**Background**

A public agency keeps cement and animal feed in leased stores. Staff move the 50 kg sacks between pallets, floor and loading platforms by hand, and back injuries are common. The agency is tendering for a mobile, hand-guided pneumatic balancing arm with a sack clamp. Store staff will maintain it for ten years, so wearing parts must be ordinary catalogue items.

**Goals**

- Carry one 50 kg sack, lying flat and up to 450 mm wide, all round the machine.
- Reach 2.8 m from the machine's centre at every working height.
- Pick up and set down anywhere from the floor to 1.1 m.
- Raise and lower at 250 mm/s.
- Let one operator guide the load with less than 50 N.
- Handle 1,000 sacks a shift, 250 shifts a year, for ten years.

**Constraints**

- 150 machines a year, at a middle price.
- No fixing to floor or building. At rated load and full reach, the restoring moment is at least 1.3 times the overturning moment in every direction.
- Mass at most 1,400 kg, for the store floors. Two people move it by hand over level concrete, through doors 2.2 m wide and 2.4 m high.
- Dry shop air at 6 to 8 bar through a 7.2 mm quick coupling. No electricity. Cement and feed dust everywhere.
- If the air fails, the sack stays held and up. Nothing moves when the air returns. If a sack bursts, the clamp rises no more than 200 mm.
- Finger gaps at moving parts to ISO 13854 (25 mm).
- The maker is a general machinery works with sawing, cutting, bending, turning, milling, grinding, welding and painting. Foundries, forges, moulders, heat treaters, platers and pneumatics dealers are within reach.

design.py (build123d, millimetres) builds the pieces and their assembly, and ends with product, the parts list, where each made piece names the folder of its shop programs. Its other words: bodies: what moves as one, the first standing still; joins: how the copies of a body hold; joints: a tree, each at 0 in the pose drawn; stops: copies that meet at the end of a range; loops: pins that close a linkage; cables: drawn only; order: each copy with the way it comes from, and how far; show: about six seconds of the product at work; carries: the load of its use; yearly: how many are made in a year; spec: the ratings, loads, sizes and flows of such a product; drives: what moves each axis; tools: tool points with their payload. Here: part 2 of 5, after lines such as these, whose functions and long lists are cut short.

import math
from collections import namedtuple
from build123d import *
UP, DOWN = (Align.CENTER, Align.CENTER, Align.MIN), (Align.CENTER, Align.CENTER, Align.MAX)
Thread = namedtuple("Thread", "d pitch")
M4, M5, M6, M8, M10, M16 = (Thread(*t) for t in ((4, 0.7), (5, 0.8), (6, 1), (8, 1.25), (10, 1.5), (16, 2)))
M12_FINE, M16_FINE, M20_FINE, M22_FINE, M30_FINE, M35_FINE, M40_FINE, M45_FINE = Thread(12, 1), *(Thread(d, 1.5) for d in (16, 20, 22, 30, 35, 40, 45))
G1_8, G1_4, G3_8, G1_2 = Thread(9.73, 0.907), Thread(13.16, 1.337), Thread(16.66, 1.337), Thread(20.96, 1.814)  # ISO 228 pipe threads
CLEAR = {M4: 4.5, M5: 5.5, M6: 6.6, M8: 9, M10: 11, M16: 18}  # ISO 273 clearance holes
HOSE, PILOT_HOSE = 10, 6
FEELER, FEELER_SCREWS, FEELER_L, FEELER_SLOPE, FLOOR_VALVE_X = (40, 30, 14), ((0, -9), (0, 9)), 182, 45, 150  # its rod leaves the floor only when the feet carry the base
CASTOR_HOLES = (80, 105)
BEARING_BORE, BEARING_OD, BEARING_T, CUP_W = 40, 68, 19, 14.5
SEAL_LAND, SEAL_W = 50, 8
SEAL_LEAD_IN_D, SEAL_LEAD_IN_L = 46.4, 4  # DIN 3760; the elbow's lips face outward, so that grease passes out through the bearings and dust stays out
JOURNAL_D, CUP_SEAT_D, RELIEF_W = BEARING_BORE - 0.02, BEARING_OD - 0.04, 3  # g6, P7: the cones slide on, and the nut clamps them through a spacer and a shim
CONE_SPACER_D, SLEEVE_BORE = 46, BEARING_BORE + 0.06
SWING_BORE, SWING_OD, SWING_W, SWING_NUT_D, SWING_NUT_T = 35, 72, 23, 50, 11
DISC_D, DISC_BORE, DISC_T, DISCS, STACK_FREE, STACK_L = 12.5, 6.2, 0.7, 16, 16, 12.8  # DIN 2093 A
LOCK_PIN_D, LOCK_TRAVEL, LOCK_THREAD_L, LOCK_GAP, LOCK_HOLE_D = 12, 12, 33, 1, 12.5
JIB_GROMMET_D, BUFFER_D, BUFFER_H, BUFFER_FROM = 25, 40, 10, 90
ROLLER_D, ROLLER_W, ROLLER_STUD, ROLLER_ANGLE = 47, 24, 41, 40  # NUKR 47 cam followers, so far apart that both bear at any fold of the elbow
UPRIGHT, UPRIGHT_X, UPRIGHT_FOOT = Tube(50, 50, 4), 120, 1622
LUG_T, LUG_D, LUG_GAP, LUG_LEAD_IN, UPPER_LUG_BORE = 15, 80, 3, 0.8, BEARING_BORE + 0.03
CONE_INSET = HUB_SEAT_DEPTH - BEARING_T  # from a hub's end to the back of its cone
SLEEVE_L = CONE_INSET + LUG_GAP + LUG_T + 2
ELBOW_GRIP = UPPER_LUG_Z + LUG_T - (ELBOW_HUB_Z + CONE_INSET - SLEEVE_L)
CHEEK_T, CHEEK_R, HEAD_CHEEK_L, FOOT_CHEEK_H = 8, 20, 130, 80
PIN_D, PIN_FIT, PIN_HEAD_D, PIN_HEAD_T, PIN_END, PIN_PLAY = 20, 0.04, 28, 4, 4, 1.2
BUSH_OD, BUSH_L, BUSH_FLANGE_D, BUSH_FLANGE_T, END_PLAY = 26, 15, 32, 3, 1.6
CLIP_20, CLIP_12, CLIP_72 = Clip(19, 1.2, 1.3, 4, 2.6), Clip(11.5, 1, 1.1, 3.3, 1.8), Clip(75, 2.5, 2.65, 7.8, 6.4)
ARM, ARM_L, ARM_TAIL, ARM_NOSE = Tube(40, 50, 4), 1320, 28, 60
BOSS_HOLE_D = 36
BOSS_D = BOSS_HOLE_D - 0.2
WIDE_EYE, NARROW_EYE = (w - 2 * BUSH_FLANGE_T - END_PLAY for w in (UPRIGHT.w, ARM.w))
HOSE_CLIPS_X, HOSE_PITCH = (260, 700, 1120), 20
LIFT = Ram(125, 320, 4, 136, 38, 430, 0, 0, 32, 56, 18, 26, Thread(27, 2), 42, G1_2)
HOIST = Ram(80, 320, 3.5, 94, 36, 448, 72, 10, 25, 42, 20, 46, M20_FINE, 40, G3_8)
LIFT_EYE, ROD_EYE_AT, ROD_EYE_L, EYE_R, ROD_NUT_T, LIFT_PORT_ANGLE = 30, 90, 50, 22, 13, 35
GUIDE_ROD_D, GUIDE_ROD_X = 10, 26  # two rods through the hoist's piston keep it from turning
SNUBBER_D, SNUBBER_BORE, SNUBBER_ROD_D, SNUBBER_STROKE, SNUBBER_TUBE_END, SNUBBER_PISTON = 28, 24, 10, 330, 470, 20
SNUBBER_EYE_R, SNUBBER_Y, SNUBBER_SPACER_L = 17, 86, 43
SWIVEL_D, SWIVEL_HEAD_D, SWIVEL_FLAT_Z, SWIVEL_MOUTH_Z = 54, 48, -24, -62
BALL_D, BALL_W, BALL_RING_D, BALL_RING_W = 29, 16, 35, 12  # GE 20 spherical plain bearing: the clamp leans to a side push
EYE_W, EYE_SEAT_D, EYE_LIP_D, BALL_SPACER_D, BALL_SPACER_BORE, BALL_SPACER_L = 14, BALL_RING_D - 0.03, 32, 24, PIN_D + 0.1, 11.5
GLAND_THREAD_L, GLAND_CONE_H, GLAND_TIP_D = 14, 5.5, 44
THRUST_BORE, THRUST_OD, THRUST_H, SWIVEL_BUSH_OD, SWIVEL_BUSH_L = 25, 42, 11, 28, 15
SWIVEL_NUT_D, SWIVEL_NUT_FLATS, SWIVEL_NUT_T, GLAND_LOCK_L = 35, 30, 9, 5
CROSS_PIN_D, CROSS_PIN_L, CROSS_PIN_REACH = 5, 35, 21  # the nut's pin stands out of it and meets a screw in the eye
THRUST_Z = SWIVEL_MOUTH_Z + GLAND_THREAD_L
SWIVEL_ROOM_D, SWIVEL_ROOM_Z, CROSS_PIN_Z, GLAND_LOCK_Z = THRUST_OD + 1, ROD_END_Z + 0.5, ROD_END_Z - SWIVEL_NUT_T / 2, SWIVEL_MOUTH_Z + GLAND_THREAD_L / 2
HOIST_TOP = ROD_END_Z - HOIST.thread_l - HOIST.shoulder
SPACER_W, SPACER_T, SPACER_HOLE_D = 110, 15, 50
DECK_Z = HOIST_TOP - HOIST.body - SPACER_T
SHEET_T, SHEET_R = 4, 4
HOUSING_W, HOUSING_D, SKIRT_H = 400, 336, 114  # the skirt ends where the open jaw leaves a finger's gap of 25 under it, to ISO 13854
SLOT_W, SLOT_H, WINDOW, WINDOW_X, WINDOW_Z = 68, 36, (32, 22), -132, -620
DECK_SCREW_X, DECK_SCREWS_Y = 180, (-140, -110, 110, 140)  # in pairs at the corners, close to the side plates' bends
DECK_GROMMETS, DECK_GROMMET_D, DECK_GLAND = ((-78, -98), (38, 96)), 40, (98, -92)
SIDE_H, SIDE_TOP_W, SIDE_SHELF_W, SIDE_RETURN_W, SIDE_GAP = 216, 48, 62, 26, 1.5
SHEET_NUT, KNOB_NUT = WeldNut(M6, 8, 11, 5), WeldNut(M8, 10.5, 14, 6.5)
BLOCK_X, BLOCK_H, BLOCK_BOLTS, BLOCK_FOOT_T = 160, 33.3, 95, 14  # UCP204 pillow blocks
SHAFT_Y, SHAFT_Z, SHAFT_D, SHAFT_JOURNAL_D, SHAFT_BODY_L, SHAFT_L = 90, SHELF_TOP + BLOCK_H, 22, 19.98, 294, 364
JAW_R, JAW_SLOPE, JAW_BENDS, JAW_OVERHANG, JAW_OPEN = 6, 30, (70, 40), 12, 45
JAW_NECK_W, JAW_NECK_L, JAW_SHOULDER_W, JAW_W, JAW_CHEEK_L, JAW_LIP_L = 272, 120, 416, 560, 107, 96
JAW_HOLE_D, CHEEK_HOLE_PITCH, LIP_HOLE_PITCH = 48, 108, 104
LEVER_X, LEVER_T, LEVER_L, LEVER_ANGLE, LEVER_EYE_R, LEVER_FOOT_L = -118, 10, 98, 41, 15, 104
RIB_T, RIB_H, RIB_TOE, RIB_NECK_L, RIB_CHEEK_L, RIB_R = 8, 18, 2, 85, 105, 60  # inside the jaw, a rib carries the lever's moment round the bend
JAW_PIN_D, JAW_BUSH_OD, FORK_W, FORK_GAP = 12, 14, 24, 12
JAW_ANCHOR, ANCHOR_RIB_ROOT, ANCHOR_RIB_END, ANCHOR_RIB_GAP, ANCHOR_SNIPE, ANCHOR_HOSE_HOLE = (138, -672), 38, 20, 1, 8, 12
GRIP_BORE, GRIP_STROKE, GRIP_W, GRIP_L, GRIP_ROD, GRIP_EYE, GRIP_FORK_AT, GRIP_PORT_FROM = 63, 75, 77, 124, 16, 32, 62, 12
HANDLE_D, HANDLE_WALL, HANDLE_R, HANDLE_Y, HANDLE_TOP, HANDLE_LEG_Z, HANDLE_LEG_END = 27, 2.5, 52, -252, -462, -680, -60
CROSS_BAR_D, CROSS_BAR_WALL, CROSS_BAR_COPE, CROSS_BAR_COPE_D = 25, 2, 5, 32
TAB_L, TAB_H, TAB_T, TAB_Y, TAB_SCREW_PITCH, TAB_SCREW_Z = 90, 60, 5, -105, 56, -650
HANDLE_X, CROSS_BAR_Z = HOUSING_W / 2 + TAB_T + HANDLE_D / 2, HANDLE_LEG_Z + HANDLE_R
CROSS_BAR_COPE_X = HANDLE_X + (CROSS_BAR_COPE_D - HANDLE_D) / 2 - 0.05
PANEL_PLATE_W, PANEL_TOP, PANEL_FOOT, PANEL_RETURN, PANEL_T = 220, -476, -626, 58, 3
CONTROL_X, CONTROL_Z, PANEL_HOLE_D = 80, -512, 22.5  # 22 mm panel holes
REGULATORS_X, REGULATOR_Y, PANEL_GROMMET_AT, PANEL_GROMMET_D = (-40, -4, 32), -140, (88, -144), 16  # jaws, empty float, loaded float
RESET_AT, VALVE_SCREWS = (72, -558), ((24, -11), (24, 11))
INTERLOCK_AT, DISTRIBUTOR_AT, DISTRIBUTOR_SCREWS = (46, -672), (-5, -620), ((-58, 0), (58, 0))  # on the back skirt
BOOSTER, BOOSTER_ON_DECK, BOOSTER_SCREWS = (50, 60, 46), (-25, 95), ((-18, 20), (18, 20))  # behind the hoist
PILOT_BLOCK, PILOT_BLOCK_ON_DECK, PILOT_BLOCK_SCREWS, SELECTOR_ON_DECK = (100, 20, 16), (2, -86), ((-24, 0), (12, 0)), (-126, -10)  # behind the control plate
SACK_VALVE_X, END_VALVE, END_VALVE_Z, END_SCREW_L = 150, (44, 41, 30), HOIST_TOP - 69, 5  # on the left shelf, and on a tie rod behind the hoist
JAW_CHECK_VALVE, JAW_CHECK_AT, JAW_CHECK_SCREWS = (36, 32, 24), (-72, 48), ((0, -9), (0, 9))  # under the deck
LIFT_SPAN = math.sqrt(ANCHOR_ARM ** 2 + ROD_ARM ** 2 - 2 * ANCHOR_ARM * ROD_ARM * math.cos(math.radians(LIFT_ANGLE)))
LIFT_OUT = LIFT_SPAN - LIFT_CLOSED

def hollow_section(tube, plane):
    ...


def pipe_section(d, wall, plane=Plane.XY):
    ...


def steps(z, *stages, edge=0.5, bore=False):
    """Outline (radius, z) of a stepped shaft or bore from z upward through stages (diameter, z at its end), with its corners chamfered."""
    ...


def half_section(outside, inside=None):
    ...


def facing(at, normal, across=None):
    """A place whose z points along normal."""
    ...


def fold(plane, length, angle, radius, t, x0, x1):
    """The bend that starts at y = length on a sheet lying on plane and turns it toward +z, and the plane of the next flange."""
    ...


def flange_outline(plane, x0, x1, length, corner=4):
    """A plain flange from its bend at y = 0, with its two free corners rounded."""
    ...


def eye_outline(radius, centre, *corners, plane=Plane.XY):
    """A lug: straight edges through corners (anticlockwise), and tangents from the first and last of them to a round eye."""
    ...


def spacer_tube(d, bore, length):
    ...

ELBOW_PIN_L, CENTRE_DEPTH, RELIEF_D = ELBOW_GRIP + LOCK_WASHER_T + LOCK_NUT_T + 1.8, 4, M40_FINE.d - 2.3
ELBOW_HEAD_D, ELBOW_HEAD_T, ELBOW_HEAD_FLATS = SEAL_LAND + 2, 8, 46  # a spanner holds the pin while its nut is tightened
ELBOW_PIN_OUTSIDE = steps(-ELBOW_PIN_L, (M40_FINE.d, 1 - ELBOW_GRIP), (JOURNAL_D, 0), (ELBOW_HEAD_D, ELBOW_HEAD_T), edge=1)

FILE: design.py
def make_elbow_pin():
    with BuildPart() as pin:
        revolve(half_section(ELBOW_PIN_OUTSIDE), Axis.Z)
        Box(ELBOW_HEAD_FLATS, 2 * ELBOW_HEAD_D, 3 * ELBOW_PIN_L, mode=Mode.INTERSECT)
        extrude(pipe_section(SEAL_LAND, (SEAL_LAND - RELIEF_D) / 2, Plane.XY.offset(-ELBOW_GRIP)), RELIEF_W, mode=Mode.SUBTRACT)
        with Locations((0, 0, -ELBOW_PIN_L)):  # centre hole
            Cone(CENTRE_DEPTH * math.tan(math.radians(30)), 0, CENTRE_DEPTH, align=UP, mode=Mode.SUBTRACT)
    return pin.part


def sleeve_outline(length):
    """Seal land and distance piece between a lug and a cone; its tapered end goes through the lip and bears on the cone."""
    land = steps(0, (SEAL_LAND - 0.04, length), edge=0.8)[:2]
    return [*land, (land[1][0], length - SEAL_LEAD_IN_L), (SEAL_LEAD_IN_D / 2, length)], steps(0, (SLEEVE_BORE, length), bore=True)


def make_elbow_spacer():
    with BuildPart() as spacer:
        revolve(half_section(*sleeve_outline(CONE_INSET + LUG_GAP)), Axis.Z)
    return spacer.part


def make_elbow_sleeve():
    with BuildPart() as sleeve:
        revolve(half_section(*sleeve_outline(SLEEVE_L)), Axis.Z)
    return sleeve.part


def pin_grip(tube):
    return tube.w + 2 * CHEEK_T + PIN_PLAY


def snubber_eye_width(tube):
    return 2 * (SNUBBER_Y - SNUBBER_SPACER_L - CHEEK_T) - tube.w


LONG_GRIP = pin_grip(UPRIGHT) + SNUBBER_SPACER_L + snubber_eye_width(UPRIGHT)


def pin_outside(grip, d=PIN_D - PIN_FIT):
    return steps(-grip - CLIP_20.slot - PIN_END, (d, 0), (PIN_HEAD_D, PIN_HEAD_T), edge=1)


def pivot_pin(grip):
    with BuildPart() as pin:
        revolve(half_section(pin_outside(grip)), Axis.Z)
        extrude(pipe_section(PIN_HEAD_D, (PIN_HEAD_D - CLIP_20.groove) / 2, Plane.XY.offset(-grip)), -CLIP_20.slot, mode=Mode.SUBTRACT)
    return pin.part


def make_upright_pin():
    return pivot_pin(pin_grip(UPRIGHT))


def make_arm_pin():
    return pivot_pin(pin_grip(ARM))


def make_cylinder_pin():
    """Carries an end of the lift cylinder between the cheeks, and an end of the snubber beside them."""
    with BuildPart() as pin:
        add(pivot_pin(LONG_GRIP))
        with Locations((0, 0, pin_outside(LONG_GRIP)[0][1])):  # centre hole
            Cone(CENTRE_DEPTH * math.tan(math.radians(30)), 0, CENTRE_DEPTH, align=UP, mode=Mode.SUBTRACT)
    return pin.part


def make_snubber_spacer():
    return spacer_tube(PIN_HEAD_D, BALL_SPACER_BORE, SNUBBER_SPACER_L)


def make_arm_tube():
    with BuildPart() as tube:
        extrude(hollow_section(ARM, Plane.YZ.offset(-ARM_TAIL)), ARM_TAIL + ARM_L + ARM_NOSE)
        with Locations(Plane.XZ):
            Hole(BOSS_HOLE_D / 2)
        with Locations(*[(x, 0, ARM.h / 2) for x in HOSE_CLIPS_X]):
            Hole(M4.d / 2, ARM.wall + 1)
    return tube.part


BOSS_OUTSIDE = steps(-WIDE_EYE / 2, (BOSS_D, WIDE_EYE / 2))


def boss_inside(d=BUSH_OD):
    return steps(-WIDE_EYE / 2, (d, WIDE_EYE / 2), bore=True)


def make_arm_boss():
    with BuildPart() as boss:
        revolve(half_section(BOSS_OUTSIDE, boss_inside()), Axis.Z)
    return boss.part


# ---------------------------------------------------------------- swivel

SWIVEL_RELIEF_D, SWIVEL_RELIEF_Z = M45_FINE.d + 0.5, THRUST_Z + 0.5


def make_swivel_eye():
    head = SWIVEL_HEAD_D / 2
    with BuildPart() as eye:
        with BuildSketch(Plane.XZ):
            with BuildLine():
                RadiusArc((head, 0), (0, head), -head)
                Polyline((0, head), (0, SWIVEL_MOUTH_Z), (SWIVEL_D / 2, SWIVEL_MOUTH_Z), (SWIVEL_D / 2, SWIVEL_FLAT_Z), (head, SWIVEL_FLAT_Z), (head, 0))
            make_face()
        revolve(axis=Axis.Z)
        bores = steps(SWIVEL_MOUTH_Z, (M45_FINE.d, SWIVEL_RELIEF_Z), (SWIVEL_RELIEF_D, SWIVEL_RELIEF_Z + RELIEF_W), (SWIVEL_ROOM_D, SWIVEL_ROOM_Z), bore=True)
        revolve(half_section(bores[:-2] + [(SWIVEL_ROOM_D / 2, SWIVEL_ROOM_Z)]), Axis.Z, mode=Mode.SUBTRACT)
        with Locations(*[(0, side * (EYE_W + SWIVEL_D) / 2, SWIVEL_FLAT_Z) for side in (-1, 1)]):
            Box(2 * SWIVEL_D, SWIVEL_D, 2 * SWIVEL_D, align=UP, mode=Mode.SUBTRACT)
        with Locations(facing((0, EYE_W / 2, 0), (0, 1, 0))):
            CounterBoreHole(EYE_LIP_D / 2, EYE_SEAT_D / 2, (EYE_W + BALL_RING_W) / 2)
        with Locations(facing((-SWIVEL_D / 2, 0, GLAND_LOCK_Z), (-1, 0, 0))):
            Hole(M4.d / 2, SWIVEL_D / 4)  # a set screw locks the gland
        with Locations(facing((-SWIVEL_D / 2, 0, CROSS_PIN_Z), (-1, 0, 0))):
            Hole(M6.d / 2, SWIVEL_D / 4)
    return eye.part


def make_ball_spacer():
    return spacer_tube(BALL_SPACER_D, BALL_SPACER_BORE, BALL_SPACER_L)


GLAND_OUTSIDE = [(GLAND_TIP_D / 2, -GLAND_CONE_H), (SWIVEL_D / 2, -2), (SWIVEL_D / 2, 0), (M45_FINE.d / 2, 0), (M45_FINE.d / 2, GLAND_THREAD_L - 1), (M45_FINE.d / 2 - 1, GLAND_THREAD_L)]
GLAND_INSIDE = steps(-GLAND_CONE_H, (SWIVEL_BUSH_OD, GLAND_THREAD_L), bore=True)
GLAND_RELIEF_D, GLAND_RELIEF_W, GLAND_KEY_D, GLAND_KEY_X, GLAND_KEY_DEPTH = M45_FINE.d - 2.3, 2.5, 4, 18, 4


def make_swivel_gland():
    with BuildPart() as gland:
        revolve(half_section(GLAND_OUTSIDE, GLAND_INSIDE), Axis.Z)
        extrude(pipe_section(SWIVEL_D, (SWIVEL_D - GLAND_RELIEF_D) / 2), GLAND_RELIEF_W, mode=Mode.SUBTRACT)
        with Locations(*[(x, 0, GLAND_KEY_DEPTH - GLAND_CONE_H) for x in (-GLAND_KEY_X, GLAND_KEY_X)]):  # for a pin spanner
            Cylinder(GLAND_KEY_D / 2, GLAND_KEY_DEPTH, align=DOWN, mode=Mode.SUBTRACT)
            Cone(GLAND_KEY_D / 2, 0, 0.3 * GLAND_KEY_D, align=UP, mode=Mode.SUBTRACT)
    return gland.part


SWIVEL_JOURNAL_D = THRUST_BORE - 0.02
SWIVEL_NUT_OUTSIDE = steps(SWIVEL_NUT_T - HOIST.thread_l, (SWIVEL_JOURNAL_D, 0), (SWIVEL_NUT_D, SWIVEL_NUT_T))


def make_swivel_nut():
    """Takes the rod's whole thread and is drawn up against the rod's shoulder; only then is the rod drilled through its cross hole, and pinned."""
    with BuildPart() as nut:
        revolve(half_section(SWIVEL_NUT_OUTSIDE), Axis.Z)
        Box(SWIVEL_NUT_FLATS, 2 * SWIVEL_NUT_D, 2 * HOIST.thread_l, mode=Mode.INTERSECT)
        Hole(M20_FINE.d / 2)
        with Locations(facing((0, 0, SWIVEL_NUT_T / 2), (0, 1, 0))):
            Hole(CROSS_PIN_D / 2)
    return nut.part


# ---------------------------------------------------------------- clamp

def make_hoist_spacer():
    with BuildPart() as spacer:
        with BuildSketch():
            RectangleRounded(SPACER_W, SPACER_W, 10)
        extrude(amount=SPACER_T)
        Hole(SPACER_HOLE_D / 2)
        with GridLocations(HOIST.square, HOIST.square, 2, 2):
            Hole(CLEAR[M10] / 2)
    return spacer.part


BEND_OUT = SHEET_R + SHEET_T  # outside radius of the clamp's bends


def screws_of(at, pattern):
    return [(at[0] + x, at[1] + z) for x, z in pattern]


def make_housing():
    """Deck with a skirt at front and back; its top lies on z = 0."""
    flat = HOUSING_D / 2 - BEND_OUT
    with BuildPart() as housing:
        Box(HOUSING_W, 2 * flat, SHEET_T, align=DOWN)
        for side in (1, -1):
            bend, skirt = fold(Plane((0, 0, 0), (side, 0, 0), (0, 0, -1)), flat, 90, SHEET_R, SHEET_T, -HOUSING_W / 2, HOUSING_W / 2)
            add(bend)
            extrude(flange_outline(skirt, -HOUSING_W / 2, HOUSING_W / 2, SKIRT_H - BEND_OUT), SHEET_T)
            with BuildSketch(skirt):  # the jaw's lever swings through the slot
                with Locations((LEVER_X, SKIRT_H - BEND_OUT)):
                    RectangleRounded(SLOT_W, 2 * SLOT_H, 4)
                with Locations((WINDOW_X, DECK_Z - WINDOW_Z - BEND_OUT)):
                    RectangleRounded(*WINDOW, 3)
            extrude(amount=SHEET_T, mode=Mode.SUBTRACT)
        with GridLocations(HOIST.square, HOIST.square, 2, 2):
            Hole(CLEAR[M10] / 2)
        with Locations(*[(x, y) for x in (-DECK_SCREW_X, DECK_SCREW_X) for y in DECK_SCREWS_Y]):
            Hole(CLEAR[M6] / 2)
        with Locations(*DECK_GROMMETS):
            Hole(DECK_GROMMET_D / 2)
        with Locations(*screws_of(BOOSTER_ON_DECK, [(x, -y) for x, y in BOOSTER_SCREWS]), *screws_of(JAW_CHECK_AT, JAW_CHECK_SCREWS),
                       *screws_of(PILOT_BLOCK_ON_DECK, PILOT_BLOCK_SCREWS), *screws_of(SELECTOR_ON_DECK, VALVE_SCREWS)):
            Hole(CLEAR[M4] / 2)
        with Locations(DECK_GLAND):
            Hole(M16_FINE.d / 2)
        on_skirt = screws_of(INTERLOCK_AT, [(-x, z) for x, z in VALVE_SCREWS]) + screws_of(DISTRIBUTOR_AT, DISTRIBUTOR_SCREWS)
        with Locations(*[facing((x, HOUSING_D / 2, z - DECK_Z), (0, 1, 0)) for x, z in on_skirt]):
            Hole(CLEAR[M4] / 2, SHEET_T + 1)
    return housing.part


def make_anchor_lug():
    """Carries the rear of a jaw cylinder, and runs on under the deck as a rib; welded to the deck and to both skirts."""
    wall, deck = HOUSING_D / 2 - SHEET_T - JAW_ANCHOR[0], DECK_Z - SHEET_T - JAW_ANCHOR[1]
    far, branch = wall - HOUSING_D + 2 * SHEET_T + ANCHOR_RIB_GAP, CHECK_PORTS[3].at
    with BuildPart() as lug:
        extrude(eye_outline(LEVER_EYE_R, (0, 0), (wall, -18), (wall, deck - ANCHOR_SNIPE), (wall - ANCHOR_SNIPE, deck), (far + ANCHOR_SNIPE, deck), (far, deck - ANCHOR_SNIPE),
                            (far, deck - ANCHOR_RIB_END), (-LEVER_EYE_R - 3, deck - ANCHOR_RIB_ROOT)), LEVER_T)
        Hole(JAW_BUSH_OD / 2)
        with Locations((JAW_CHECK_AT[1] + branch[1] - JAW_ANCHOR[0], deck + branch[2])):  # for the hose to the sack valve
            Hole(ANCHOR_HOSE_HOLE / 2)
    return lug.part


def make_side_plate():
    """A shallow tray; its outer face lies on z = 0, with the top flange toward +y."""
    half_w, half_h = HOUSING_D / 2 - SHEET_T - SIDE_GAP - BEND_OUT, SIDE_H / 2 - BEND_OUT
    middle = DECK_Z - SHEET_T - SIDE_H / 2
    with BuildPart() as plate:
        Box(2 * half_w, 2 * half_h, SHEET_T, align=UP)
        flanges = []
        for turn, reach, half, width in ((0, half_h, half_w, SIDE_TOP_W), (180, half_h, half_w, SIDE_SHELF_W), (90, half_w, half_h, SIDE_RETURN_W), (270, half_w, half_h, SIDE_RETURN_W)):
            bend, flange = fold(Plane.XY.rotated((0, 0, turn)), reach, 90, SHEET_R, SHEET_T, 2 - half, half - 2)
            add(bend)
            extrude(flange_outline(flange, 2 - half, half - 2, width - BEND_OUT), SHEET_T)
            flanges.append(flange)
        with Locations(flanges[0]), Locations(*[(y, HOUSING_W / 2 - DECK_SCREW_X - BEND_OUT) for y in DECK_SCREWS_Y]):
            Hole(SHEET_NUT.hole / 2, SHEET_T + 1)
        with Locations(flanges[1]), Locations((0, HOUSING_W / 2 - BLOCK_X - BEND_OUT)), GridLocations(2 * SHAFT_Y, 0, 2, 1), GridLocations(BLOCK_BOLTS - 4, 0, 2, 1):
            Hole(CLEAR[M10] / 2, SHEET_T + 1)
        with Locations((0, TAB_SCREW_Z - middle)), GridLocations(-2 * TAB_Y, 0, 2, 1), GridLocations(TAB_SCREW_PITCH, 0, 2, 1):
            Hole(SHEET_NUT.hole / 2, SHEET_T + 1)  # at both ends, so that one plate serves both sides
        with Locations(flanges[1]), Locations(*[(y, HOUSING_W / 2 - SACK_VALVE_X - BEND_OUT) for _, y in FEELER_SCREWS]):
            Hole(CLEAR[M4] / 2, SHEET_T + 1)
    return plate.part


def make_control_plate():
    """Its front lies on z = 0 and its top flange on y = 0; x runs to the operator's left."""
    out = PANEL_T + SHEET_R
    half, face = PANEL_PLATE_W / 2, -HOUSING_D / 2 - PANEL_T
    with BuildPart() as plate:
        extrude(flange_outline(Plane((0, -out, 0), (-1, 0, 0), (0, 0, 1)), -half, half, PANEL_TOP - PANEL_FOOT - out), PANEL_T)
        with Locations(*[(x, CONTROL_Z - PANEL_TOP) for x in (-CONTROL_X, CONTROL_X)]):
            Hole(PANEL_HOLE_D / 2)
        with Locations(*[(-x, z - PANEL_TOP) for x, z in screws_of(RESET_AT, VALVE_SCREWS)]):
            Hole(CLEAR[M4] / 2)
        bend, top = fold(Plane.XY, -out, 90, SHEET_R, PANEL_T, -half, half)
        add(bend)
        extrude(flange_outline(top, -half, half, PANEL_RETURN - out), PANEL_T)
        for d, (x, y) in (*[(PANEL_HOLE_D, (x, REGULATOR_Y)) for x in REGULATORS_X], (PANEL_GROMMET_D, PANEL_GROMMET_AT)):
            with Locations(top), Locations((-x, y - face - out)):
                Hole(d / 2, PANEL_T + 1)
    return plate.part


def make_jaw():
    """Its outer face lies on z = 0, y runs from the shaft to the lip."""
    with BuildPart() as jaw:
        extrude(flange_outline(Plane((0, JAW_NECK_L, 0), (-1, 0, 0), (0, 0, 1)), -JAW_NECK_W / 2, JAW_NECK_W / 2, JAW_NECK_L), SHEET_T)
        bend, cheek = fold(Plane.XY, JAW_NECK_L, JAW_BENDS[0], JAW_R, SHEET_T, -JAW_NECK_W / 2, JAW_NECK_W / 2)
        add(bend)
        with BuildSketch(cheek) as outline:
            half = [(JAW_NECK_W / 2, 0), (JAW_NECK_W / 2, 2), (JAW_SHOULDER_W / 2, 2), (JAW_W / 2, JAW_CHEEK_L - 4), (JAW_W / 2, JAW_CHEEK_L)]
            Polygon(*half, *[(-x, y) for x, y in reversed(half)], align=None)
            fillet(outline.vertices().filter_by(lambda v: abs(abs(v.X) - JAW_SHOULDER_W / 2) < 1), 15)
            with Locations((0, JAW_CHEEK_L / 2)), GridLocations(CHEEK_HOLE_PITCH, 0, 4, 1):
                Circle(JAW_HOLE_D / 2, mode=Mode.SUBTRACT)
        extrude(amount=SHEET_T)
        bend, lip = fold(cheek, JAW_CHEEK_L, JAW_BENDS[1], JAW_R, SHEET_T, -JAW_W / 2, JAW_W / 2)
        add(bend)
        extrude(flange_outline(lip, -JAW_W / 2, JAW_W / 2, JAW_LIP_L), SHEET_T)
        with Locations(lip), Locations((0, JAW_LIP_L / 2)), GridLocations(LIP_HOLE_PITCH, 0, 5, 1):
            Hole(JAW_HOLE_D / 2, SHEET_T + 1)
    return jaw.part


SHAFT_OUTSIDE = steps(-SHAFT_L / 2, (SHAFT_JOURNAL_D, -SHAFT_BODY_L / 2), (SHAFT_D, SHAFT_BODY_L / 2), (SHAFT_JOURNAL_D, SHAFT_L / 2), edge=0.8)


def make_jaw_shaft():
    with BuildPart() as shaft:
        revolve(half_section(SHAFT_OUTSIDE), Axis.Z)
    return shaft.part


def make_jaw_lever():
    """Stands on the jaw's neck along y = 0; x runs up the neck toward the shaft."""
    lean = math.radians(LEVER_ANGLE - JAW_SLOPE)
    pin = (-LEVER_L * math.sin(lean), LEVER_L * math.cos(lean) - SHAFT_D / 2 - SHEET_T)
    heel = JAW_OVERHANG - 5
    with BuildPart() as lever:
        extrude(eye_outline(LEVER_EYE_R, pin, (heel - LEVER_FOOT_L, 5), (heel - LEVER_FOOT_L, 0), (heel, 0)), LEVER_T)
        with Locations(pin):
            Hole(JAW_BUSH_OD / 2)
    return lever.part


def make_jaw_rib():
    """Its knee is the origin; it lies on the jaw's neck along -x, and on the cheek beyond the bend."""
    down, inward = (Vector(1, 0).rotate(Axis.Z, JAW_BENDS[0] + turn) for turn in (0, 90))
    throat = (-RIB_H * math.tan(math.radians(JAW_BENDS[0] / 2)), RIB_H)
    with BuildPart() as rib:
        with BuildSketch() as outline:
            Polygon((-RIB_NECK_L, 0), (0, 0), down * RIB_CHEEK_L, down * RIB_CHEEK_L + inward * RIB_TOE, throat, (-RIB_NECK_L, RIB_TOE), align=None)
            fillet(outline.vertices().sort_by_distance(throat)[0], RIB_R)
            fillet(outline.vertices().sort_by_distance((0, 0))[0], JAW_R + 2)
        extrude(amount=RIB_T)
    return rib.part


def make_loop_handle():
    half = [(HANDLE_X, HANDLE_LEG_END - HANDLE_Y, 0), (HANDLE_X, 0, 0), (HANDLE_X, 0, HANDLE_TOP - HANDLE_LEG_Z)]
    with BuildPart() as handle:
        with BuildLine() as path:
            FilletPolyline(*half, *[(-x, y, z) for x, y, z in reversed(half)], radius=HANDLE_R)
        sweep(pipe_section(HANDLE_D, HANDLE_WALL, Plane(half[0], z_dir=(0, -1, 0))), path.wire())
    return handle.part


def make_cross_bar():
    with BuildPart() as bar:
        extrude(pipe_section(CROSS_BAR_D, CROSS_BAR_WALL, Plane.YZ), HANDLE_X - HANDLE_D / 2 + CROSS_BAR_COPE, both=True)
        with GridLocations(2 * CROSS_BAR_COPE_X, 0, 2, 1):
            Cylinder(CROSS_BAR_COPE_D / 2, 2 * CROSS_BAR_D, mode=Mode.SUBTRACT)
    return bar.part


def make_handle_tab():
    with BuildPart() as tab:
        with BuildSketch():
            with Locations((0, 12 - TAB_H / 2)):
                RectangleRounded(TAB_L, TAB_H, 6)
        extrude(amount=TAB_T)
        with GridLocations(TAB_SCREW_PITCH, 0, 2, 1):
            Hole(CLEAR[M6] / 2)
    return tab.part


# ---------------------------------------------------------------- bought: fasteners

HEX_HEAD = {M10: (16, 6.4), M16: (24, 10)}  # ISO 4017: across flats, height
SOCKET_HEAD = {M4: (7, 3), M10: (16, 8)}  # ISO 4762: diameter, key
BUTTON_HEAD = {M4: (7.6, 2.2, 2.5), M5: (9.5, 2.75, 3), M6: (10.5, 3.3, 4)}  # ISO 7380: diameter, height, key
WASHER = {M10: (10.5, 20, 2), M16: (17, 30, 3), M20_FINE: (21, 37, 3)}  # ISO 7089
NUT = {M10: (16, 8.4), M16: (24, 14.8), M20_FINE: (30, 10), LIFT.thread: (41, ROD_NUT_T)}  # ISO 4032, the fine ones ISO 4035


def hexagon(flats, plane=Plane.XY):
    with BuildSketch(plane) as outline:
        RegularPolygon(flats / 2, 6, major_radius=False)
    return outline.sketch


def chamfered_hexagon(flats, height):
    corner = flats / math.sqrt(3)
    with BuildPart() as head:
        extrude(hexagon(flats), height)
        revolve(half_section([(corner + 0.5, 0), (corner + 0.5, height - 0.6 * (corner + 0.7 - flats / 2)), (flats / 2 - 0.2, height)]), Axis.Z, mode=Mode.INTERSECT)
    return head.part


def shank(d, length):
    with BuildPart() as rod:
        Cylinder(d / 2, length, align=DOWN)
        chamfer(rod.edges().sort_by(Axis.Z)[0], 0.6)
    return rod.part


def make_hex_bolt(thread, length):
    with BuildPart() as bolt:
        add(chamfered_hexagon(*HEX_HEAD[thread]))
        add(shank(thread.d, length))
    return bolt.part


def make_socket_screw(thread, length):
    d, key = SOCKET_HEAD[thread]
    with BuildPart() as screw:
        Cylinder(d / 2, thread.d, align=UP)
        chamfer(screw.edges().sort_by(Axis.Z)[-1], thread.d / 10)
        add(shank(thread.d, length))
        extrude(hexagon(key, Plane.XY.offset(thread.d)), -thread.d / 2, mode=Mode.SUBTRACT)
    return screw.part


def make_button_screw(thread, length):
    d, height, key = BUTTON_HEAD[thread]
    with BuildPart() as screw:
        with BuildSketch(Plane.XZ):
            with BuildLine():
                Polyline((0.65 * key, height), (0, height), (0, 0), (d / 2, 0), (d / 2, 0.4))
                RadiusArc((d / 2, 0.4), (0.65 * key, height), -0.6 * d)
            make_face()
        revolve(axis=Axis.Z)
        add(shank(thread.d, length))
        extrude(hexagon(key, Plane.XY.offset(height)), -0.6 * height, mode=Mode.SUBTRACT)
    return screw.part


def make_set_screw(thread, length):
    with BuildPart() as screw:
        add(shank(thread.d, length))
        extrude(hexagon(thread.d / 2), -3, mode=Mode.SUBTRACT)
    return screw.part


def make_nut(thread):
    with BuildPart() as nut:
        add(chamfered_hexagon(*NUT[thread]))
        Hole(thread.d / 2)
    return nut.part


def make_nylon_insert_nut(thread):
    flats, height = NUT[thread]
    with BuildPart() as nut:
        add(chamfered_hexagon(flats, height))
        revolve(half_section(steps(height / 2, (flats - 1.5, height + 0.3 * thread.d), edge=1)), Axis.Z)
        Hole(thread.d / 2)
    return nut.part


def make_weld_nut(size):
    with BuildPart() as nut:
        add(chamfered_hexagon(size.flats, size.t))
        Cylinder(size.hole / 2 - 0.1, 0.75, align=DOWN)
        Hole(size.thread.d / 2)
    return nut.part


Knob = namedtuple("Knob", "d h hub thread stud anchor")  # DIN 6336; the hub's face lies on z = 0
LEG_KNOB = Knob(40, 26, 14, M8, 20, 15)

def make_star_knob(knob):
    with BuildPart() as grip:
        with BuildSketch(Plane.XY.offset(knob.h / 2)) as star:
            Circle(knob.d / 2)
            with PolarLocations(0.56 * knob.d, 7):
                Circle(0.15 * knob.d, mode=Mode.SUBTRACT)
            fillet(star.vertices(), 0.06 * knob.d)
        extrude(amount=knob.h / 2)
        fillet(grip.edges().group_by(Axis.Z)[-1], 0.04 * knob.d)
        Cylinder(knob.hub / 2, knob.h / 2, align=UP)
        Cylinder((knob.thread.d + 1) / 2, knob.anchor, align=UP, mode=Mode.SUBTRACT)
    return grip.part


def make_knob_stud(knob):
    with BuildPart() as insert:
        Cylinder((knob.thread.d + 1) / 2, knob.anchor, align=UP)
        add(shank(knob.thread.d, knob.stud))
    return insert.part


LOCK_FLATS, LOCK_HEX_H, LOCK_KNOB_D, LOCK_KNOB_H = 22, 10, 33, 32


def make_lock_body():
    with BuildPart() as body:
        add(shank(M20_FINE.d, LOCK_THREAD_L))
        extrude(hexagon(LOCK_FLATS), LOCK_HEX_H)
        Hole(LOCK_PIN_D / 2 + 0.03)
    return body.part


def make_lock_plunger():
    """With its pin out."""
    low, r = LOCK_HEX_H + 0.3, LOCK_KNOB_D / 2
    with BuildPart() as plunger:
        with BuildSketch(Plane.XZ):
            with BuildLine():
                neck = Spline((0.62 * r, low), (0.94 * r, low + 0.55 * LOCK_KNOB_H), tangents=((-0.1, 1), (1, 0.9)))
                rim = ThreePointArc(neck @ 1, (r, low + 0.65 * LOCK_KNOB_H), (0.93 * r, low + 0.76 * LOCK_KNOB_H))
                crown = Spline(rim @ 1, (0, low + LOCK_KNOB_H), tangents=((-0.6, 0.5), (-1, 0)))
                Polyline(crown @ 1, (0, low), neck @ 0)
            make_face()
        revolve(axis=Axis.Z)
        with Locations((0, 0, low)):
            add(shank(LOCK_PIN_D, low + LOCK_THREAD_L + LOCK_TRAVEL))
    return plunger.part


def make_disc_stack():
    pitch = (STACK_L + 0.2) / DISCS
    cone, land = pitch - DISC_T, 0.3
    with BuildPart() as stack:
        with BuildSketch(Plane.XZ):
            for k in range(DISCS):
                z, up = pitch * (k + k % 2), (-1) ** k
                section = [(DISC_D / 2, 0), (DISC_D / 2, DISC_T), (DISC_BORE / 2 + land, pitch), (DISC_BORE / 2, pitch), (DISC_BORE / 2, cone), (DISC_D / 2 - land, 0)]
                Polygon(*[(r, z + up * h) for r, h in section[::up]], align=None)
        revolve(axis=Axis.Z)
    return stack.part


def make_ring(bore, d, height):
    """Washers, shims and plain bushes."""
    with BuildPart() as ring:
        extrude(pipe_section(d, (d - bore) / 2), height)
    return ring.part


def make_ring_nut(thread, d, height):
    with BuildPart() as nut:
        revolve(half_section(steps(0, (d, height))), Axis.Z)
        Hole(thread.d / 2)
        with PolarLocations(d / 2, 4):
            Box(d / 11, d / 8, 2 * height, mode=Mode.SUBTRACT)
    return nut.part


def make_circlip(clip):
    inner, gap = clip.groove / 2, clip.groove / 5
    with BuildPart() as ring:
        with BuildSketch():
            with Locations((0, 0.2 * clip.b)):
                Circle(inner + 0.8 * clip.b)
            Rectangle(gap + 2 * clip.lug, inner + clip.lug, align=(Align.CENTER, Align.MAX))
            Circle(inner + clip.lug, mode=Mode.INTERSECT)
            Circle(inner, mode=Mode.SUBTRACT)
            Rectangle(gap, 2 * clip.groove, align=(Align.CENTER, Align.MAX), mode=Mode.SUBTRACT)
            with Locations((0, -inner - 0.3 * clip.lug)), GridLocations(gap + clip.lug, 0, 2, 1):
                Circle(clip.lug / 5, mode=Mode.SUBTRACT)
        extrude(amount=clip.t)
    return ring.part


def make_bore_circlip(clip):
    outer, gap = clip.groove / 2, clip.groove / 8
    with BuildPart() as ring:
        with BuildSketch():
            Circle(outer + 1)
            with Locations((0, -0.2 * clip.b)):
                Circle(outer - 0.8 * clip.b, mode=Mode.SUBTRACT)
            with Locations((0, -outer)):
                Rectangle(gap + 1.6 * clip.lug, 2 * clip.lug)
            Circle(outer, mode=Mode.INTERSECT)
            Rectangle(gap, clip.groove, align=(Align.CENTER, Align.MAX), mode=Mode.SUBTRACT)
            with Locations((0, 0.65 * clip.lug - outer)), GridLocations(gap + 0.8 * clip.lug, 0, 2, 1):
                Circle(clip.lug / 5, mode=Mode.SUBTRACT)
        extrude(amount=clip.t)
    return ring.part


FORK_GRIP = FORK_W + 0.4


def make_fork_pin():
    with BuildPart() as pin:
        revolve(half_section(steps(-FORK_GRIP - CLIP_12.slot - 3, (JAW_PIN_D - PIN_FIT, 0), (JAW_PIN_D + 5, 3))), Axis.Z)
        extrude(pipe_section(JAW_PIN_D + 1, (JAW_PIN_D + 1 - CLIP_12.groove) / 2, Plane.XY.offset(-FORK_GRIP)), -CLIP_12.slot, mode=Mode.SUBTRACT)
    return pin.part


def make_spring_pin():
    with BuildPart() as pin:
        extrude(pipe_section(CROSS_PIN_D, 1), CROSS_PIN_L)
        with Locations((CROSS_PIN_D / 2, 0)):
            Box(CROSS_PIN_D, 0.4, CROSS_PIN_L, align=UP, mode=Mode.SUBTRACT)
    return pin.part


# ---------------------------------------------------------------- bought: bearings and seals

RACE_ANGLE, TAPER_LEAN, RACE_APEX, TAPER_AT, TAPER_L, TAPERS = 14, 12.5, -113, 125, 13, 22


def race_radius(z, angle):
    return (z - RACE_APEX) * math.tan(math.radians(angle)) + 0.04


def make_bearing_cup():
    with BuildPart() as cup:
        revolve(half_section(steps(0, (BEARING_OD, CUP_W), edge=0.8), [(race_radius(z, RACE_ANGLE), z) for z in (0, CUP_W)]), Axis.Z)
    return cup.part


def make_bearing_cone():
    """Inner ring with its rollers and cage; its back lies on z = BEARING_T."""
    low, high, inner = 2.5, 15.5, 2 * TAPER_LEAN - RACE_ANGLE
    foot, head, taper = race_radius(low, inner), race_radius(high, inner), math.tan(math.radians(RACE_ANGLE - TAPER_LEAN))
    with BuildPart() as cone:
        revolve(half_section([(26.7, 1), (30, 16.8)], [(25.9, 1), (29.2, 16.8)]), Axis.Z)
        with PolarLocations(0, TAPERS), Locations(Pos(0, 0, RACE_APEX) * Rot(0, TAPER_LEAN, 0) * Pos(0, 0, TAPER_AT)):
            Cone((TAPER_AT - TAPER_L / 2) * taper, (TAPER_AT + TAPER_L / 2) * taper, TAPER_L)
        ribs = [(foot + 0.8, 0), (foot + 0.8, low), (foot, low), (head, high), (head + 2.3, high), (head + 2.3, BEARING_T)]
        revolve(half_section(ribs, steps(0, (BEARING_BORE, BEARING_T), bore=True)), Axis.Z)
    return cone.part


SWING_RACE_R, BARREL_D, BARREL_L, BARREL_LEAN, BARRELS = 32.6, 9, 8.4, 11.5, 17


def make_swing_outer_ring():
    with BuildPart() as ring:
        revolve(half_section(steps(-SWING_W / 2, (SWING_OD, SWING_W / 2), edge=1.1)), Axis.Z)
        Sphere(SWING_RACE_R + 0.02, mode=Mode.SUBTRACT)
    return ring.part


def make_swing_inner_ring():
    """With its two rows of barrel rollers."""
    with BuildPart() as roller:
        with BuildSketch(Plane.XZ):
            with Locations(Location((BARREL_D / 2 - SWING_RACE_R, 0), 180)):
                Circle(SWING_RACE_R)
            Rectangle(BARREL_D, BARREL_L, align=(Align.MIN, Align.CENTER), mode=Mode.INTERSECT)
        revolve(axis=Axis.Z)
    race = SWING_RACE_R - BARREL_D + 0.9
    with BuildPart() as ring:
        edge = race - SWING_W / 2 * math.tan(math.radians(BARREL_LEAN))
        revolve(half_section([(edge, -SWING_W / 2), (race, 0), (edge, SWING_W / 2)], steps(-SWING_W / 2, (SWING_BORE, SWING_W / 2), edge=1.1, bore=True)), Axis.Z)
        with PolarLocations(0, BARRELS), Locations(*[Rot(0, lean, 0) * Pos(SWING_RACE_R - BARREL_D / 2, 0, 0) for lean in (-BARREL_LEAN, BARREL_LEAN)]):
            add(roller.part)
    return ring.part


def make_lip_seal(d):
    """The air side lies on z = 0."""
    shaft, seat = SEAL_LAND / 2, d / 2
    case = [(seat - 0.6, 0), (seat, 0.8), (seat, SEAL_W - 0.8), (seat - 0.6, SEAL_W), (seat - 2.4, SEAL_W), (seat - 2.4, 2.2)]
    lip = [(shaft + 2.6, 2.2), (shaft + 2.4, 4.4), (shaft + 3.2, 5.4), (shaft + 2.6, 7.6), (shaft + 1.8, 7.6), (shaft, 5.8), (shaft + 1.6, 2.2), (shaft + 1.8, 0)]
    with BuildPart() as seal:
        revolve(half_section(case, lip[::-1]), Axis.Z)
    return seal.part


THRUST_BALL, THRUST_BALLS, THRUST_PITCH_R = 6.35, 14, (THRUST_BORE + THRUST_OD) / 4


def make_thrust_washer(bore, outside):
    with BuildPart() as washer:
        Cylinder(outside / 2, (THRUST_H - 0.55 * THRUST_BALL) / 2, align=UP)
        Hole(bore / 2)
        fillet(washer.edges().filter_by(GeomType.CIRCLE).group_by(Axis.Z)[0], 0.6)
        with Locations((0, 0, THRUST_H / 2 + 0.02 * THRUST_BALL - 0.02)):
            Torus(THRUST_PITCH_R, 0.52 * THRUST_BALL, mode=Mode.SUBTRACT)
    return washer.part


def make_thrust_balls():
    with BuildPart() as balls:
        extrude(pipe_section(2 * THRUST_PITCH_R + 1.16 * THRUST_BALL, 1.16 * THRUST_BALL), 0.175 * THRUST_BALL, both=True)  # cage
        with PolarLocations(THRUST_PITCH_R, THRUST_BALLS):
            Sphere(THRUST_BALL / 2)
    return balls.part


def make_ball_inner_ring():
    with BuildPart() as ring:
        Sphere(BALL_D / 2)
        Cylinder(BALL_D, BALL_W, mode=Mode.INTERSECT)
        Hole(PIN_D / 2)
    return ring.part


def make_ball_outer_ring():
    with BuildPart() as ring:
        revolve(half_section(steps(-BALL_RING_W / 2, (BALL_RING_D, BALL_RING_W / 2), edge=0.3)), Axis.Z)
        Sphere(BALL_D / 2 + 0.02, mode=Mode.SUBTRACT)
    return ring.part


def make_flanged_bush():
    foot = BUSH_FLANGE_T - BUSH_L
    with BuildPart() as bush:
        revolve(half_section(steps(foot, (BUSH_OD, 0), (BUSH_FLANGE_D, BUSH_FLANGE_T)), steps(foot, (PIN_D, BUSH_FLANGE_T), bore=True)), Axis.Z)
    return bush.part


ROLLER_RACE, ROLLER_RIB = 27, 0.8


def make_roller_stud():
    """The face that bears on the bracket lies on z = 0."""
    under = -ROLLER_W - 2
    with BuildPart() as stud:
        revolve(half_section(steps(under, (ROLLER_RACE + 6, under + ROLLER_RIB), (ROLLER_RACE, -ROLLER_RIB), (ROLLER_RACE + 6, 0), (M20_FINE.d, ROLLER_STUD), edge=0.2)), Axis.Z)
        extrude(hexagon(10, Plane.XY.offset(under)), 6, mode=Mode.SUBTRACT)
        with Locations((0, 0, ROLLER_STUD)):
            add(make_grease_nipple())
    return stud.part


def make_roller_ring():
    with BuildPart() as ring:
        revolve(half_section(steps(-ROLLER_W / 2, (ROLLER_D, ROLLER_W / 2), edge=1), steps(-ROLLER_W / 2, (ROLLER_RACE + 0.06, ROLLER_W / 2), bore=True)), Axis.Z)
    return ring.part


BLOCK_L, BLOCK_W, BLOCK_HUB_R, BLOCK_HUB_W, BLOCK_SLOT = 127, 38, 31.7, 22, (18, 13)
INSERT_D, INSERT_W, COLLAR_D, COLLAR_L, COLLAR_SHORT = 47, 17, 28.2, 31, 12.7
GRUB_L = 5
GRUBS = [Rot(0, 0, turn) * facing((SHAFT_JOURNAL_D / 2 + GRUB_L, 0, COLLAR_L - COLLAR_SHORT - 4), (1, 0, 0)) for turn in (30, 150)]


def make_block_housing():
    """Stands on z = 0 with its shaft along y."""
    with BuildPart() as housing:
        with BuildSketch():
            RectangleRounded(BLOCK_L, BLOCK_W, 11)
            with GridLocations(BLOCK_BOLTS, 0, 2, 1):
                SlotOverall(*BLOCK_SLOT, mode=Mode.SUBTRACT)
        extrude(amount=BLOCK_FOOT_T)
        with BuildSketch(Plane.XZ):
            with Locations((0, BLOCK_H)):
                Circle(BLOCK_HUB_R)
            Polygon((-BLOCK_HUB_R - 3, 7), (BLOCK_HUB_R + 3, 7), (BLOCK_HUB_R, BLOCK_H), (-BLOCK_HUB_R, BLOCK_H), align=None)
        extrude(amount=BLOCK_HUB_W / 2, both=True)
        with Locations(Location((0, 0, BLOCK_H), (0, 40, 0))):  # grease nipple
            Cylinder(3.5, BLOCK_HUB_R + 3, align=UP)
            Cylinder(2.2, BLOCK_HUB_R + 7, align=UP)
        with Locations((0, 0, BLOCK_H)):
            Sphere(INSERT_D / 2, mode=Mode.SUBTRACT)
    return housing.part


def make_block_outer_ring():
    with BuildPart() as ring:
        Sphere(INSERT_D / 2)
        Cylinder(INSERT_D, INSERT_W, mode=Mode.INTERSECT)
        Hole(COLLAR_D / 2 + 0.05)
    return ring.part


def make_block_inner_ring():
    with BuildPart() as ring:
        ends = -COLLAR_SHORT, COLLAR_L - COLLAR_SHORT
        revolve(half_section(steps(ends[0], (COLLAR_D, ends[1])), steps(ends[0], (PIN_D, ends[1]), bore=True)), Axis.Z)
        with Locations(*GRUBS):
            Hole(M6.d / 2, GRUB_L + 2)
    return ring.part


def make_grease_nipple():
    with BuildPart() as nipple:
        extrude(hexagon(7), 3)
        revolve(half_section([(2.6, 3), (2.4, 5.5), (3.25, 7), (3.25, 8), (2, 10.5)]), Axis.Z)
        add(shank(M6.d, 5.5))
    return nipple.part


# ---------------------------------------------------------------- bought: feet, castors, plugs

FOOT_D, FOOT_H, FOOT_STEM, FOOT_BALL, FOOT_BALL_Z = 80, 35, 120, 21, 13.5
CASTOR_D, CASTOR_TREAD, CASTOR_H, CASTOR_PLATE, CASTOR_T, CASTOR_FORK_T, CASTOR_TRAIL, CASTOR_RACE, CASTOR_HUB, CASTOR_AXLE = 80, 35, 112, (110, 135), 6, 5, 36, 80, 74, 12
CASTOR_CROWN, CASTOR_AXLE_Z = -CASTOR_T - 10, CASTOR_D / 2 - CASTOR_H
PEDAL_AT, PEDAL_RIVET, PEDAL_L, PEDAL_W, PEDAL_T, PEDAL_THROW = facing((-56, 0, -31), (0, -1, 0), (-1, 0, 0)), 5, 44, 40, 4, 15
PLUG_HEAD, PLUG_DEPTH, PLUG_GRIP = 4, 12, 0.04
GLAND_HEX, GLAND_H, GLAND_SHANK = 20, 22, 8
CLIP_L, CLIP_W, CLIP_H = 16, 36, 16
BUFFER_STUD = 20


def make_foot_stem():
    with BuildPart() as stem:
        revolve(half_section(steps(FOOT_BALL_Z, (12, FOOT_H), (M16.d, FOOT_H + FOOT_STEM))), Axis.Z)
        extrude(hexagon(HEX_HEAD[M16][0], Plane.XY.offset(FOOT_H)), -9)
        with Locations((0, 0, FOOT_BALL_Z)):
            Sphere(FOOT_BALL / 2)
    return stem.part


def make_foot_pad():
    with BuildPart() as pad:
        revolve(half_section([(FOOT_D / 2 - 2, 0), (FOOT_D / 2, 2), (FOOT_D / 2, 11), (FOOT_D / 2 - 4, 15), (18, 18), (15, 20)]), Axis.Z)
        with Locations((0, 0, FOOT_BALL_Z)):
            Sphere(FOOT_BALL / 2 + 0.02, mode=Mode.SUBTRACT)
    return pad.part


def make_castor_plate():
    with BuildPart() as plate:
        with BuildSketch():
            RectangleRounded(*CASTOR_PLATE, 8)
            with GridLocations(*CASTOR_HOLES, 2, 2):
                Circle(CLEAR[M10] / 2, mode=Mode.SUBTRACT)
        extrude(amount=-CASTOR_T)
        under = CASTOR_CROWN - CASTOR_FORK_T - 0.1
        revolve(half_section([(7, under - 3), (10, under), (6, under), (6, -CASTOR_T - 4.9), (CASTOR_RACE / 2 - 9, -CASTOR_T - 4.9), (CASTOR_RACE / 2 - 3, -CASTOR_T)]), Axis.Z)
    return plate.part


def make_castor_fork():
    width = CASTOR_HUB + 2 * CASTOR_FORK_T
    with BuildPart() as fork:
        with BuildSketch(Plane.YZ):
            with Locations((0, CASTOR_CROWN - CASTOR_H)):
                RectangleRounded(width, 2 * CASTOR_H, 2 * CASTOR_FORK_T)
                RectangleRounded(CASTOR_HUB, 2 * (CASTOR_H - CASTOR_FORK_T), CASTOR_FORK_T, mode=Mode.SUBTRACT)
        extrude(amount=CASTOR_D, both=True)
        side = eye_outline(14, (-CASTOR_TRAIL, CASTOR_AXLE_Z), (width / 2, CASTOR_CROWN - 12), (width / 2, CASTOR_CROWN), (PEDAL_AT.position.X - 10, CASTOR_CROWN), plane=Plane.XZ)
        extrude(side, CASTOR_D, both=True, mode=Mode.INTERSECT)
        with Locations((0, 0, CASTOR_CROWN)):
            Cone(CASTOR_RACE / 2, CASTOR_RACE / 2 - 3, 5, align=UP)
            Cylinder(6.05, 3 * CASTOR_FORK_T, mode=Mode.SUBTRACT)
        with Locations(facing((-CASTOR_TRAIL, 0, CASTOR_AXLE_Z), (0, 1, 0))):
            Cylinder(CASTOR_AXLE / 2, width)
        with Locations(PEDAL_AT):
            Cylinder(PEDAL_RIVET / 2, width + 2)
        for y in (-1, 1):
            extrude(hexagon(18, Plane((-CASTOR_TRAIL, y * width / 2, CASTOR_AXLE_Z), z_dir=(0, y, 0))), 7)
    return fork.part


def make_castor_wheel():
    with BuildPart() as wheel:
        with Locations((0, 0, 1)):
            Cylinder(CASTOR_D / 2, CASTOR_TREAD, align=UP)
        fillet(wheel.edges().filter_by(GeomType.CIRCLE), 3)
        with Locations((0, 0, CASTOR_TREAD + 1)):
            Cylinder(CASTOR_D / 2 - 12, 3, align=DOWN, mode=Mode.SUBTRACT)
        mirror(about=Plane.XY)
        Cylinder(CASTOR_AXLE, CASTOR_HUB - 0.4)
        Hole(CASTOR_AXLE / 2 + 0.05)
    return wheel.part


def make_castor_pedal():
    """Trodden down, it locks wheels and swivel."""
    with BuildPart() as pedal:
        Cylinder(PEDAL_RIVET / 2 + 1.5, CASTOR_HUB - 0.4)
        Box(PEDAL_L, PEDAL_T, PEDAL_W, align=(Align.MIN, Align.CENTER, Align.CENTER))
        fillet(pedal.edges().filter_by(Axis.Y).group_by(Axis.X)[-1], 8)
        Hole(PEDAL_RIVET / 2 + 0.05)
    return pedal.part


def make_tube_plug(tube, round_tube=False):
    """The tube's end lies on z = 0 and the tube runs down from it."""
    def outline(inset, z):
        with BuildSketch(Plane.XY.offset(z)) as section:
            if round_tube:
                Circle(tube.w / 2 - inset)
            else:
                RectangleRounded(tube.w - 2 * inset, tube.h - 2 * inset, max(2 * tube.wall - inset, 0.5))
        return section.sketch

    depth = min(PLUG_DEPTH, tube.w / 4)
    with BuildPart() as plug:
        extrude(outline(0, 0), PLUG_HEAD)
        fillet(plug.edges().group_by(Axis.Z)[-1], 1.5)
        extrude(outline(tube.wall + 1, 0), -depth)
        for rib in (1, 2, 3):
            extrude(outline(tube.wall - PLUG_GRIP, -depth * rib / 3), 1)
        extrude(outline(tube.wall + 3, 0), -depth, mode=Mode.SUBTRACT)
    return plug.part


def make_buffer():
    with BuildPart() as buffer:
        Cone(BUFFER_D / 2, BUFFER_D / 2 - 2, BUFFER_H, align=UP)
        fillet(buffer.edges().sort_by(Axis.Z)[-1], 2)
        add(shank(M8.d, BUFFER_STUD))
    return buffer.part


def make_grommet(hole, bore, panel):
    """The panel reaches down from z = 0."""
    with BuildPart() as grommet:
        revolve(half_section(steps(-panel - 2, (hole + 3, -panel), (hole, 0), (hole + 6, 2)), steps(-panel - 2, (bore, 2), bore=True)), Axis.Z)
    return grommet.part


def make_hose_gland():
    with BuildPart() as gland:
        add(shank(M16_FINE.d, GLAND_SHANK))
        extrude(hexagon(GLAND_HEX), 5)
        revolve(half_section([(8, 5), (8, 8), (9.5, 8), (9.5, GLAND_H - 4), (7, GLAND_H)]), Axis.Z)
        extrude(hexagon(GLAND_HEX, Plane.XY.offset(8)), 7)
        Hole(HOSE / 2 + 0.1)
    return gland.part


def make_hose_clip(d):
    with BuildPart() as clip:
        Box(CLIP_L, CLIP_W, CLIP_H, align=UP)
        fillet(clip.edges().filter_by(Axis.X).group_by(Axis.Z)[-1], 5)
        Hole(CLEAR[M4] / 2)
        with Locations(*[facing((0, y, CLIP_H / 2), (1, 0, 0)) for y in (-HOSE_PITCH / 2, HOSE_PITCH / 2)]):
            Hole(d / 2 + 0.1)
    return clip.part


# ---------------------------------------------------------------- bought: cylinders
# The lift and hoist cylinders have their front face on z = 0 and their rod toward +z.

PORT_THREAD_L, MOUNT_THREAD_L, CAP_SPIGOT = 12, 20, 10
LIFT_CAP_THREAD = Thread(LIFT.bore, 1.5)


def cap_port(ram, top):
    return Rot(0, 0, -LIFT_PORT_ANGLE if ram is LIFT else 0) * facing((0, ram.cap / 2, top - ram.cap_l / 2), (0, 1, 0), (0, 0, -1))


def end_cap(ram, top):
    with BuildPart() as cap:
        with BuildSketch(Plane.XY.offset(top)):
            if ram.tie:
                RectangleRounded(ram.cap, ram.cap, (ram.cap - ram.square) / 2)
            else:
                Circle(ram.cap / 2)
        extrude(amount=-ram.cap_l)
        chamfer(cap.edges().group_by(Axis.Z)[0] + cap.edges().group_by(Axis.Z)[-1], 1)
        with Locations(cap_port(ram, top)):
            Hole(ram.port.d / 2, PORT_THREAD_L)
            with Locations((0, 0.25 * ram.cap)):  # cushion screw
                Hole(3, 2 if ram.tie else 12)
    return cap.part


def make_front_cap(ram):
    with BuildPart() as cap:
        add(end_cap(ram, 0))
        revolve(half_section(steps(-1, (ram.nose, ram.nose_l), edge=1)), Axis.Z)
        extrude(pipe_section(ram.bore, ram.bore / 2 - 1, Plane.XY.offset(-ram.cap_l)), -CAP_SPIGOT)
        Hole(ram.rod / 2 + 0.05)
    return cap.part


LIFT_CAP_SCREWS, LIFT_CAP_CIRCLE = 4, 90


def make_lift_cap():
    d, key = SOCKET_HEAD[M10]
    with BuildPart() as cap:
        add(make_front_cap(LIFT))
        with PolarLocations(LIFT_CAP_CIRCLE / 2, LIFT_CAP_SCREWS, 180 / LIFT_CAP_SCREWS) as heads:  # the heads of the rod gland's screws
            Cylinder(d / 2, M10.d, align=UP)
        with BuildSketch(Plane.XY.offset(M10.d)), Locations(*heads):
            RegularPolygon(key / 2, 6, major_radius=False)
        extrude(amount=-M10.d / 2, mode=Mode.SUBTRACT)
    return cap.part


GAUGE_PORT = facing((0, -HOIST.cap / 2, -HOIST.cap_l / 2), (0, -1, 0), (-1, 0, 0))  # opposite the main port
GAUGE_PORT_DEPTH, TIE_ROD_END = 8, 11


def make_hoist_cap():
    with BuildPart() as cap:
        add(make_front_cap(HOIST))
        with GridLocations(HOIST.square, HOIST.square, 2, 2):
            add(chamfered_hexagon(*NUT[M10]))  # the tie rods' nuts
            Hole(HOIST.tie / 2)
        with Locations(GAUGE_PORT):
            Hole(G1_8.d / 2, GAUGE_PORT_DEPTH)
    return cap.part


def barrel_with_rear_cap(ram):
    with BuildPart() as barrel:
        add(end_cap(ram, ram.cap_l - ram.body))
        extrude(pipe_section(ram.bore + 2 * ram.wall, ram.wall, Plane.XY.offset(-ram.cap_l)), 2 * ram.cap_l - ram.body)
    return barrel.part


def make_lift_barrel():
    eye = Plane.XZ.shift_origin((0, 0, -LIFT.body - LIFT_EYE))
    with BuildPart() as barrel:
        add(barrel_with_rear_cap(LIFT))
        extrude(eye_outline(EYE_R, (0, 0), (EYE_R + 8, LIFT_EYE), (-EYE_R - 8, LIFT_EYE), plane=eye), WIDE_EYE / 2, both=True)
        with Locations(eye):
            Hole(BUSH_OD / 2)
    return barrel.part


def make_hoist_barrel():
    with BuildPart() as barrel:
        add(barrel_with_rear_cap(HOIST))
        with Locations((0, 0, HOIST.cap_l - HOIST.body)):
            with GridLocations(HOIST.square, HOIST.square, 2, 2):
                Cylinder(HOIST.tie / 2, HOIST.body - HOIST.cap_l + TIE_ROD_END, align=UP)
            with GridLocations(2 * GUIDE_ROD_X, 0, 2, 1):
                Cylinder(GUIDE_ROD_D / 2, HOIST.body - 2 * HOIST.cap_l - CAP_SPIGOT, align=UP)
        with Locations(facing((0, 0, -HOIST.body), (0, 0, -1))), GridLocations(HOIST.square, HOIST.square, 2, 2):
            Hole(M10.d / 2, MOUNT_THREAD_L)
    return barrel.part


def piston_rod(ram):
    floor = ram.cap_l - ram.body + 0.1
    with BuildPart() as rod:
        revolve(half_section(steps(floor, (ram.bore - 0.2, -ram.cap_l - CAP_SPIGOT - ram.stroke - 0.1))), Axis.Z)
        with Locations((0, 0, floor)):
            Cylinder(ram.rod / 2, ram.shoulder - floor, align=UP)
        revolve(half_section(steps(ram.shoulder - 2, (ram.thread.d, ram.shoulder + ram.thread_l), edge=1)), Axis.Z)
    return rod.part


def make_lift_rod():
    return piston_rod(LIFT)


def make_hoist_rod():
    with BuildPart() as rod:
        add(piston_rod(HOIST))
        with GridLocations(2 * GUIDE_ROD_X, 0, 2, 1):
            Hole(GUIDE_ROD_D / 2 + 0.05)
        with Locations(facing((0, 0, CROSS_PIN_Z - HOIST_TOP), (0, 1, 0))):
            Hole(CROSS_PIN_D / 2)
    return rod.part


ROD_EYE_THREAD_L = 32


def make_rod_eye():
    with BuildPart() as eye:
        extrude(eye_outline(EYE_R, (0, 0), (-15, -30), (15, -30), plane=Plane.XZ), NARROW_EYE / 2, both=True)
        revolve(half_section(steps(-ROD_EYE_L, (38, -26), edge=1)), Axis.Z)
        with Locations(Plane.XZ):
            Hole(BUSH_OD / 2)
        with Locations(facing((0, 0, -ROD_EYE_L), (0, 0, -1))):
            Hole(LIFT.thread.d / 2, ROD_EYE_THREAD_L)
    return eye.part


# The snubber has its rear eye on the origin and its rod toward +z; the lift cylinder's ends come before its own.
SNUBBER_FLOOR, SNUBBER_OUT = SNUBBER_TUBE_END - 2 * SNUBBER_PISTON - SNUBBER_STROKE, LIFT_OUT + (SNUBBER_STROKE - LIFT.stroke) / 2


def make_snubber_tube():
    with BuildPart() as tube:
        revolve(half_section(steps(SNUBBER_EYE_R - 4, (16, 2 * SNUBBER_EYE_R), (SNUBBER_D, SNUBBER_TUBE_END), edge=1)), Axis.Z)
        with Locations((0, 0, SNUBBER_FLOOR)):
            Cylinder(SNUBBER_BORE / 2, SNUBBER_STROKE + SNUBBER_PISTON, align=UP, mode=Mode.SUBTRACT)
            Cylinder(SNUBBER_ROD_D / 2 + 0.05, SNUBBER_TUBE_END, align=UP, mode=Mode.SUBTRACT)
        with Locations(Plane.XZ):
            Cylinder(SNUBBER_EYE_R, snubber_eye_width(UPRIGHT))
            Hole(PIN_D / 2)
    return tube.part


def make_snubber_rod():
    piston = SNUBBER_FLOOR + SNUBBER_OUT
    with BuildPart() as rod:
        revolve(half_section(steps(piston, (SNUBBER_BORE - 0.1, piston + SNUBBER_PISTON), (SNUBBER_ROD_D, LIFT_SPAN - 2 * SNUBBER_EYE_R), (16, LIFT_SPAN - SNUBBER_EYE_R + 4))), Axis.Z)
        with Locations(facing((0, 0, LIFT_SPAN), (0, 1, 0))):
            Cylinder(SNUBBER_EYE_R, snubber_eye_width(ARM))
            Hole(PIN_D / 2)
    return rod.part


# A jaw cylinder has its rear pin along x through the origin, its rod toward +z and its ports toward +x.
GRIP_FLOOR, GRIP_PISTON, GRIP_FORK_L, GRIP_SLOT, GRIP_PORT_DEPTH = GRIP_EYE + 12, 20, 52, 38, 6.5
GRIP_PORTS_Z = GRIP_EYE + GRIP_PORT_FROM, GRIP_EYE + GRIP_L - GRIP_PORT_FROM
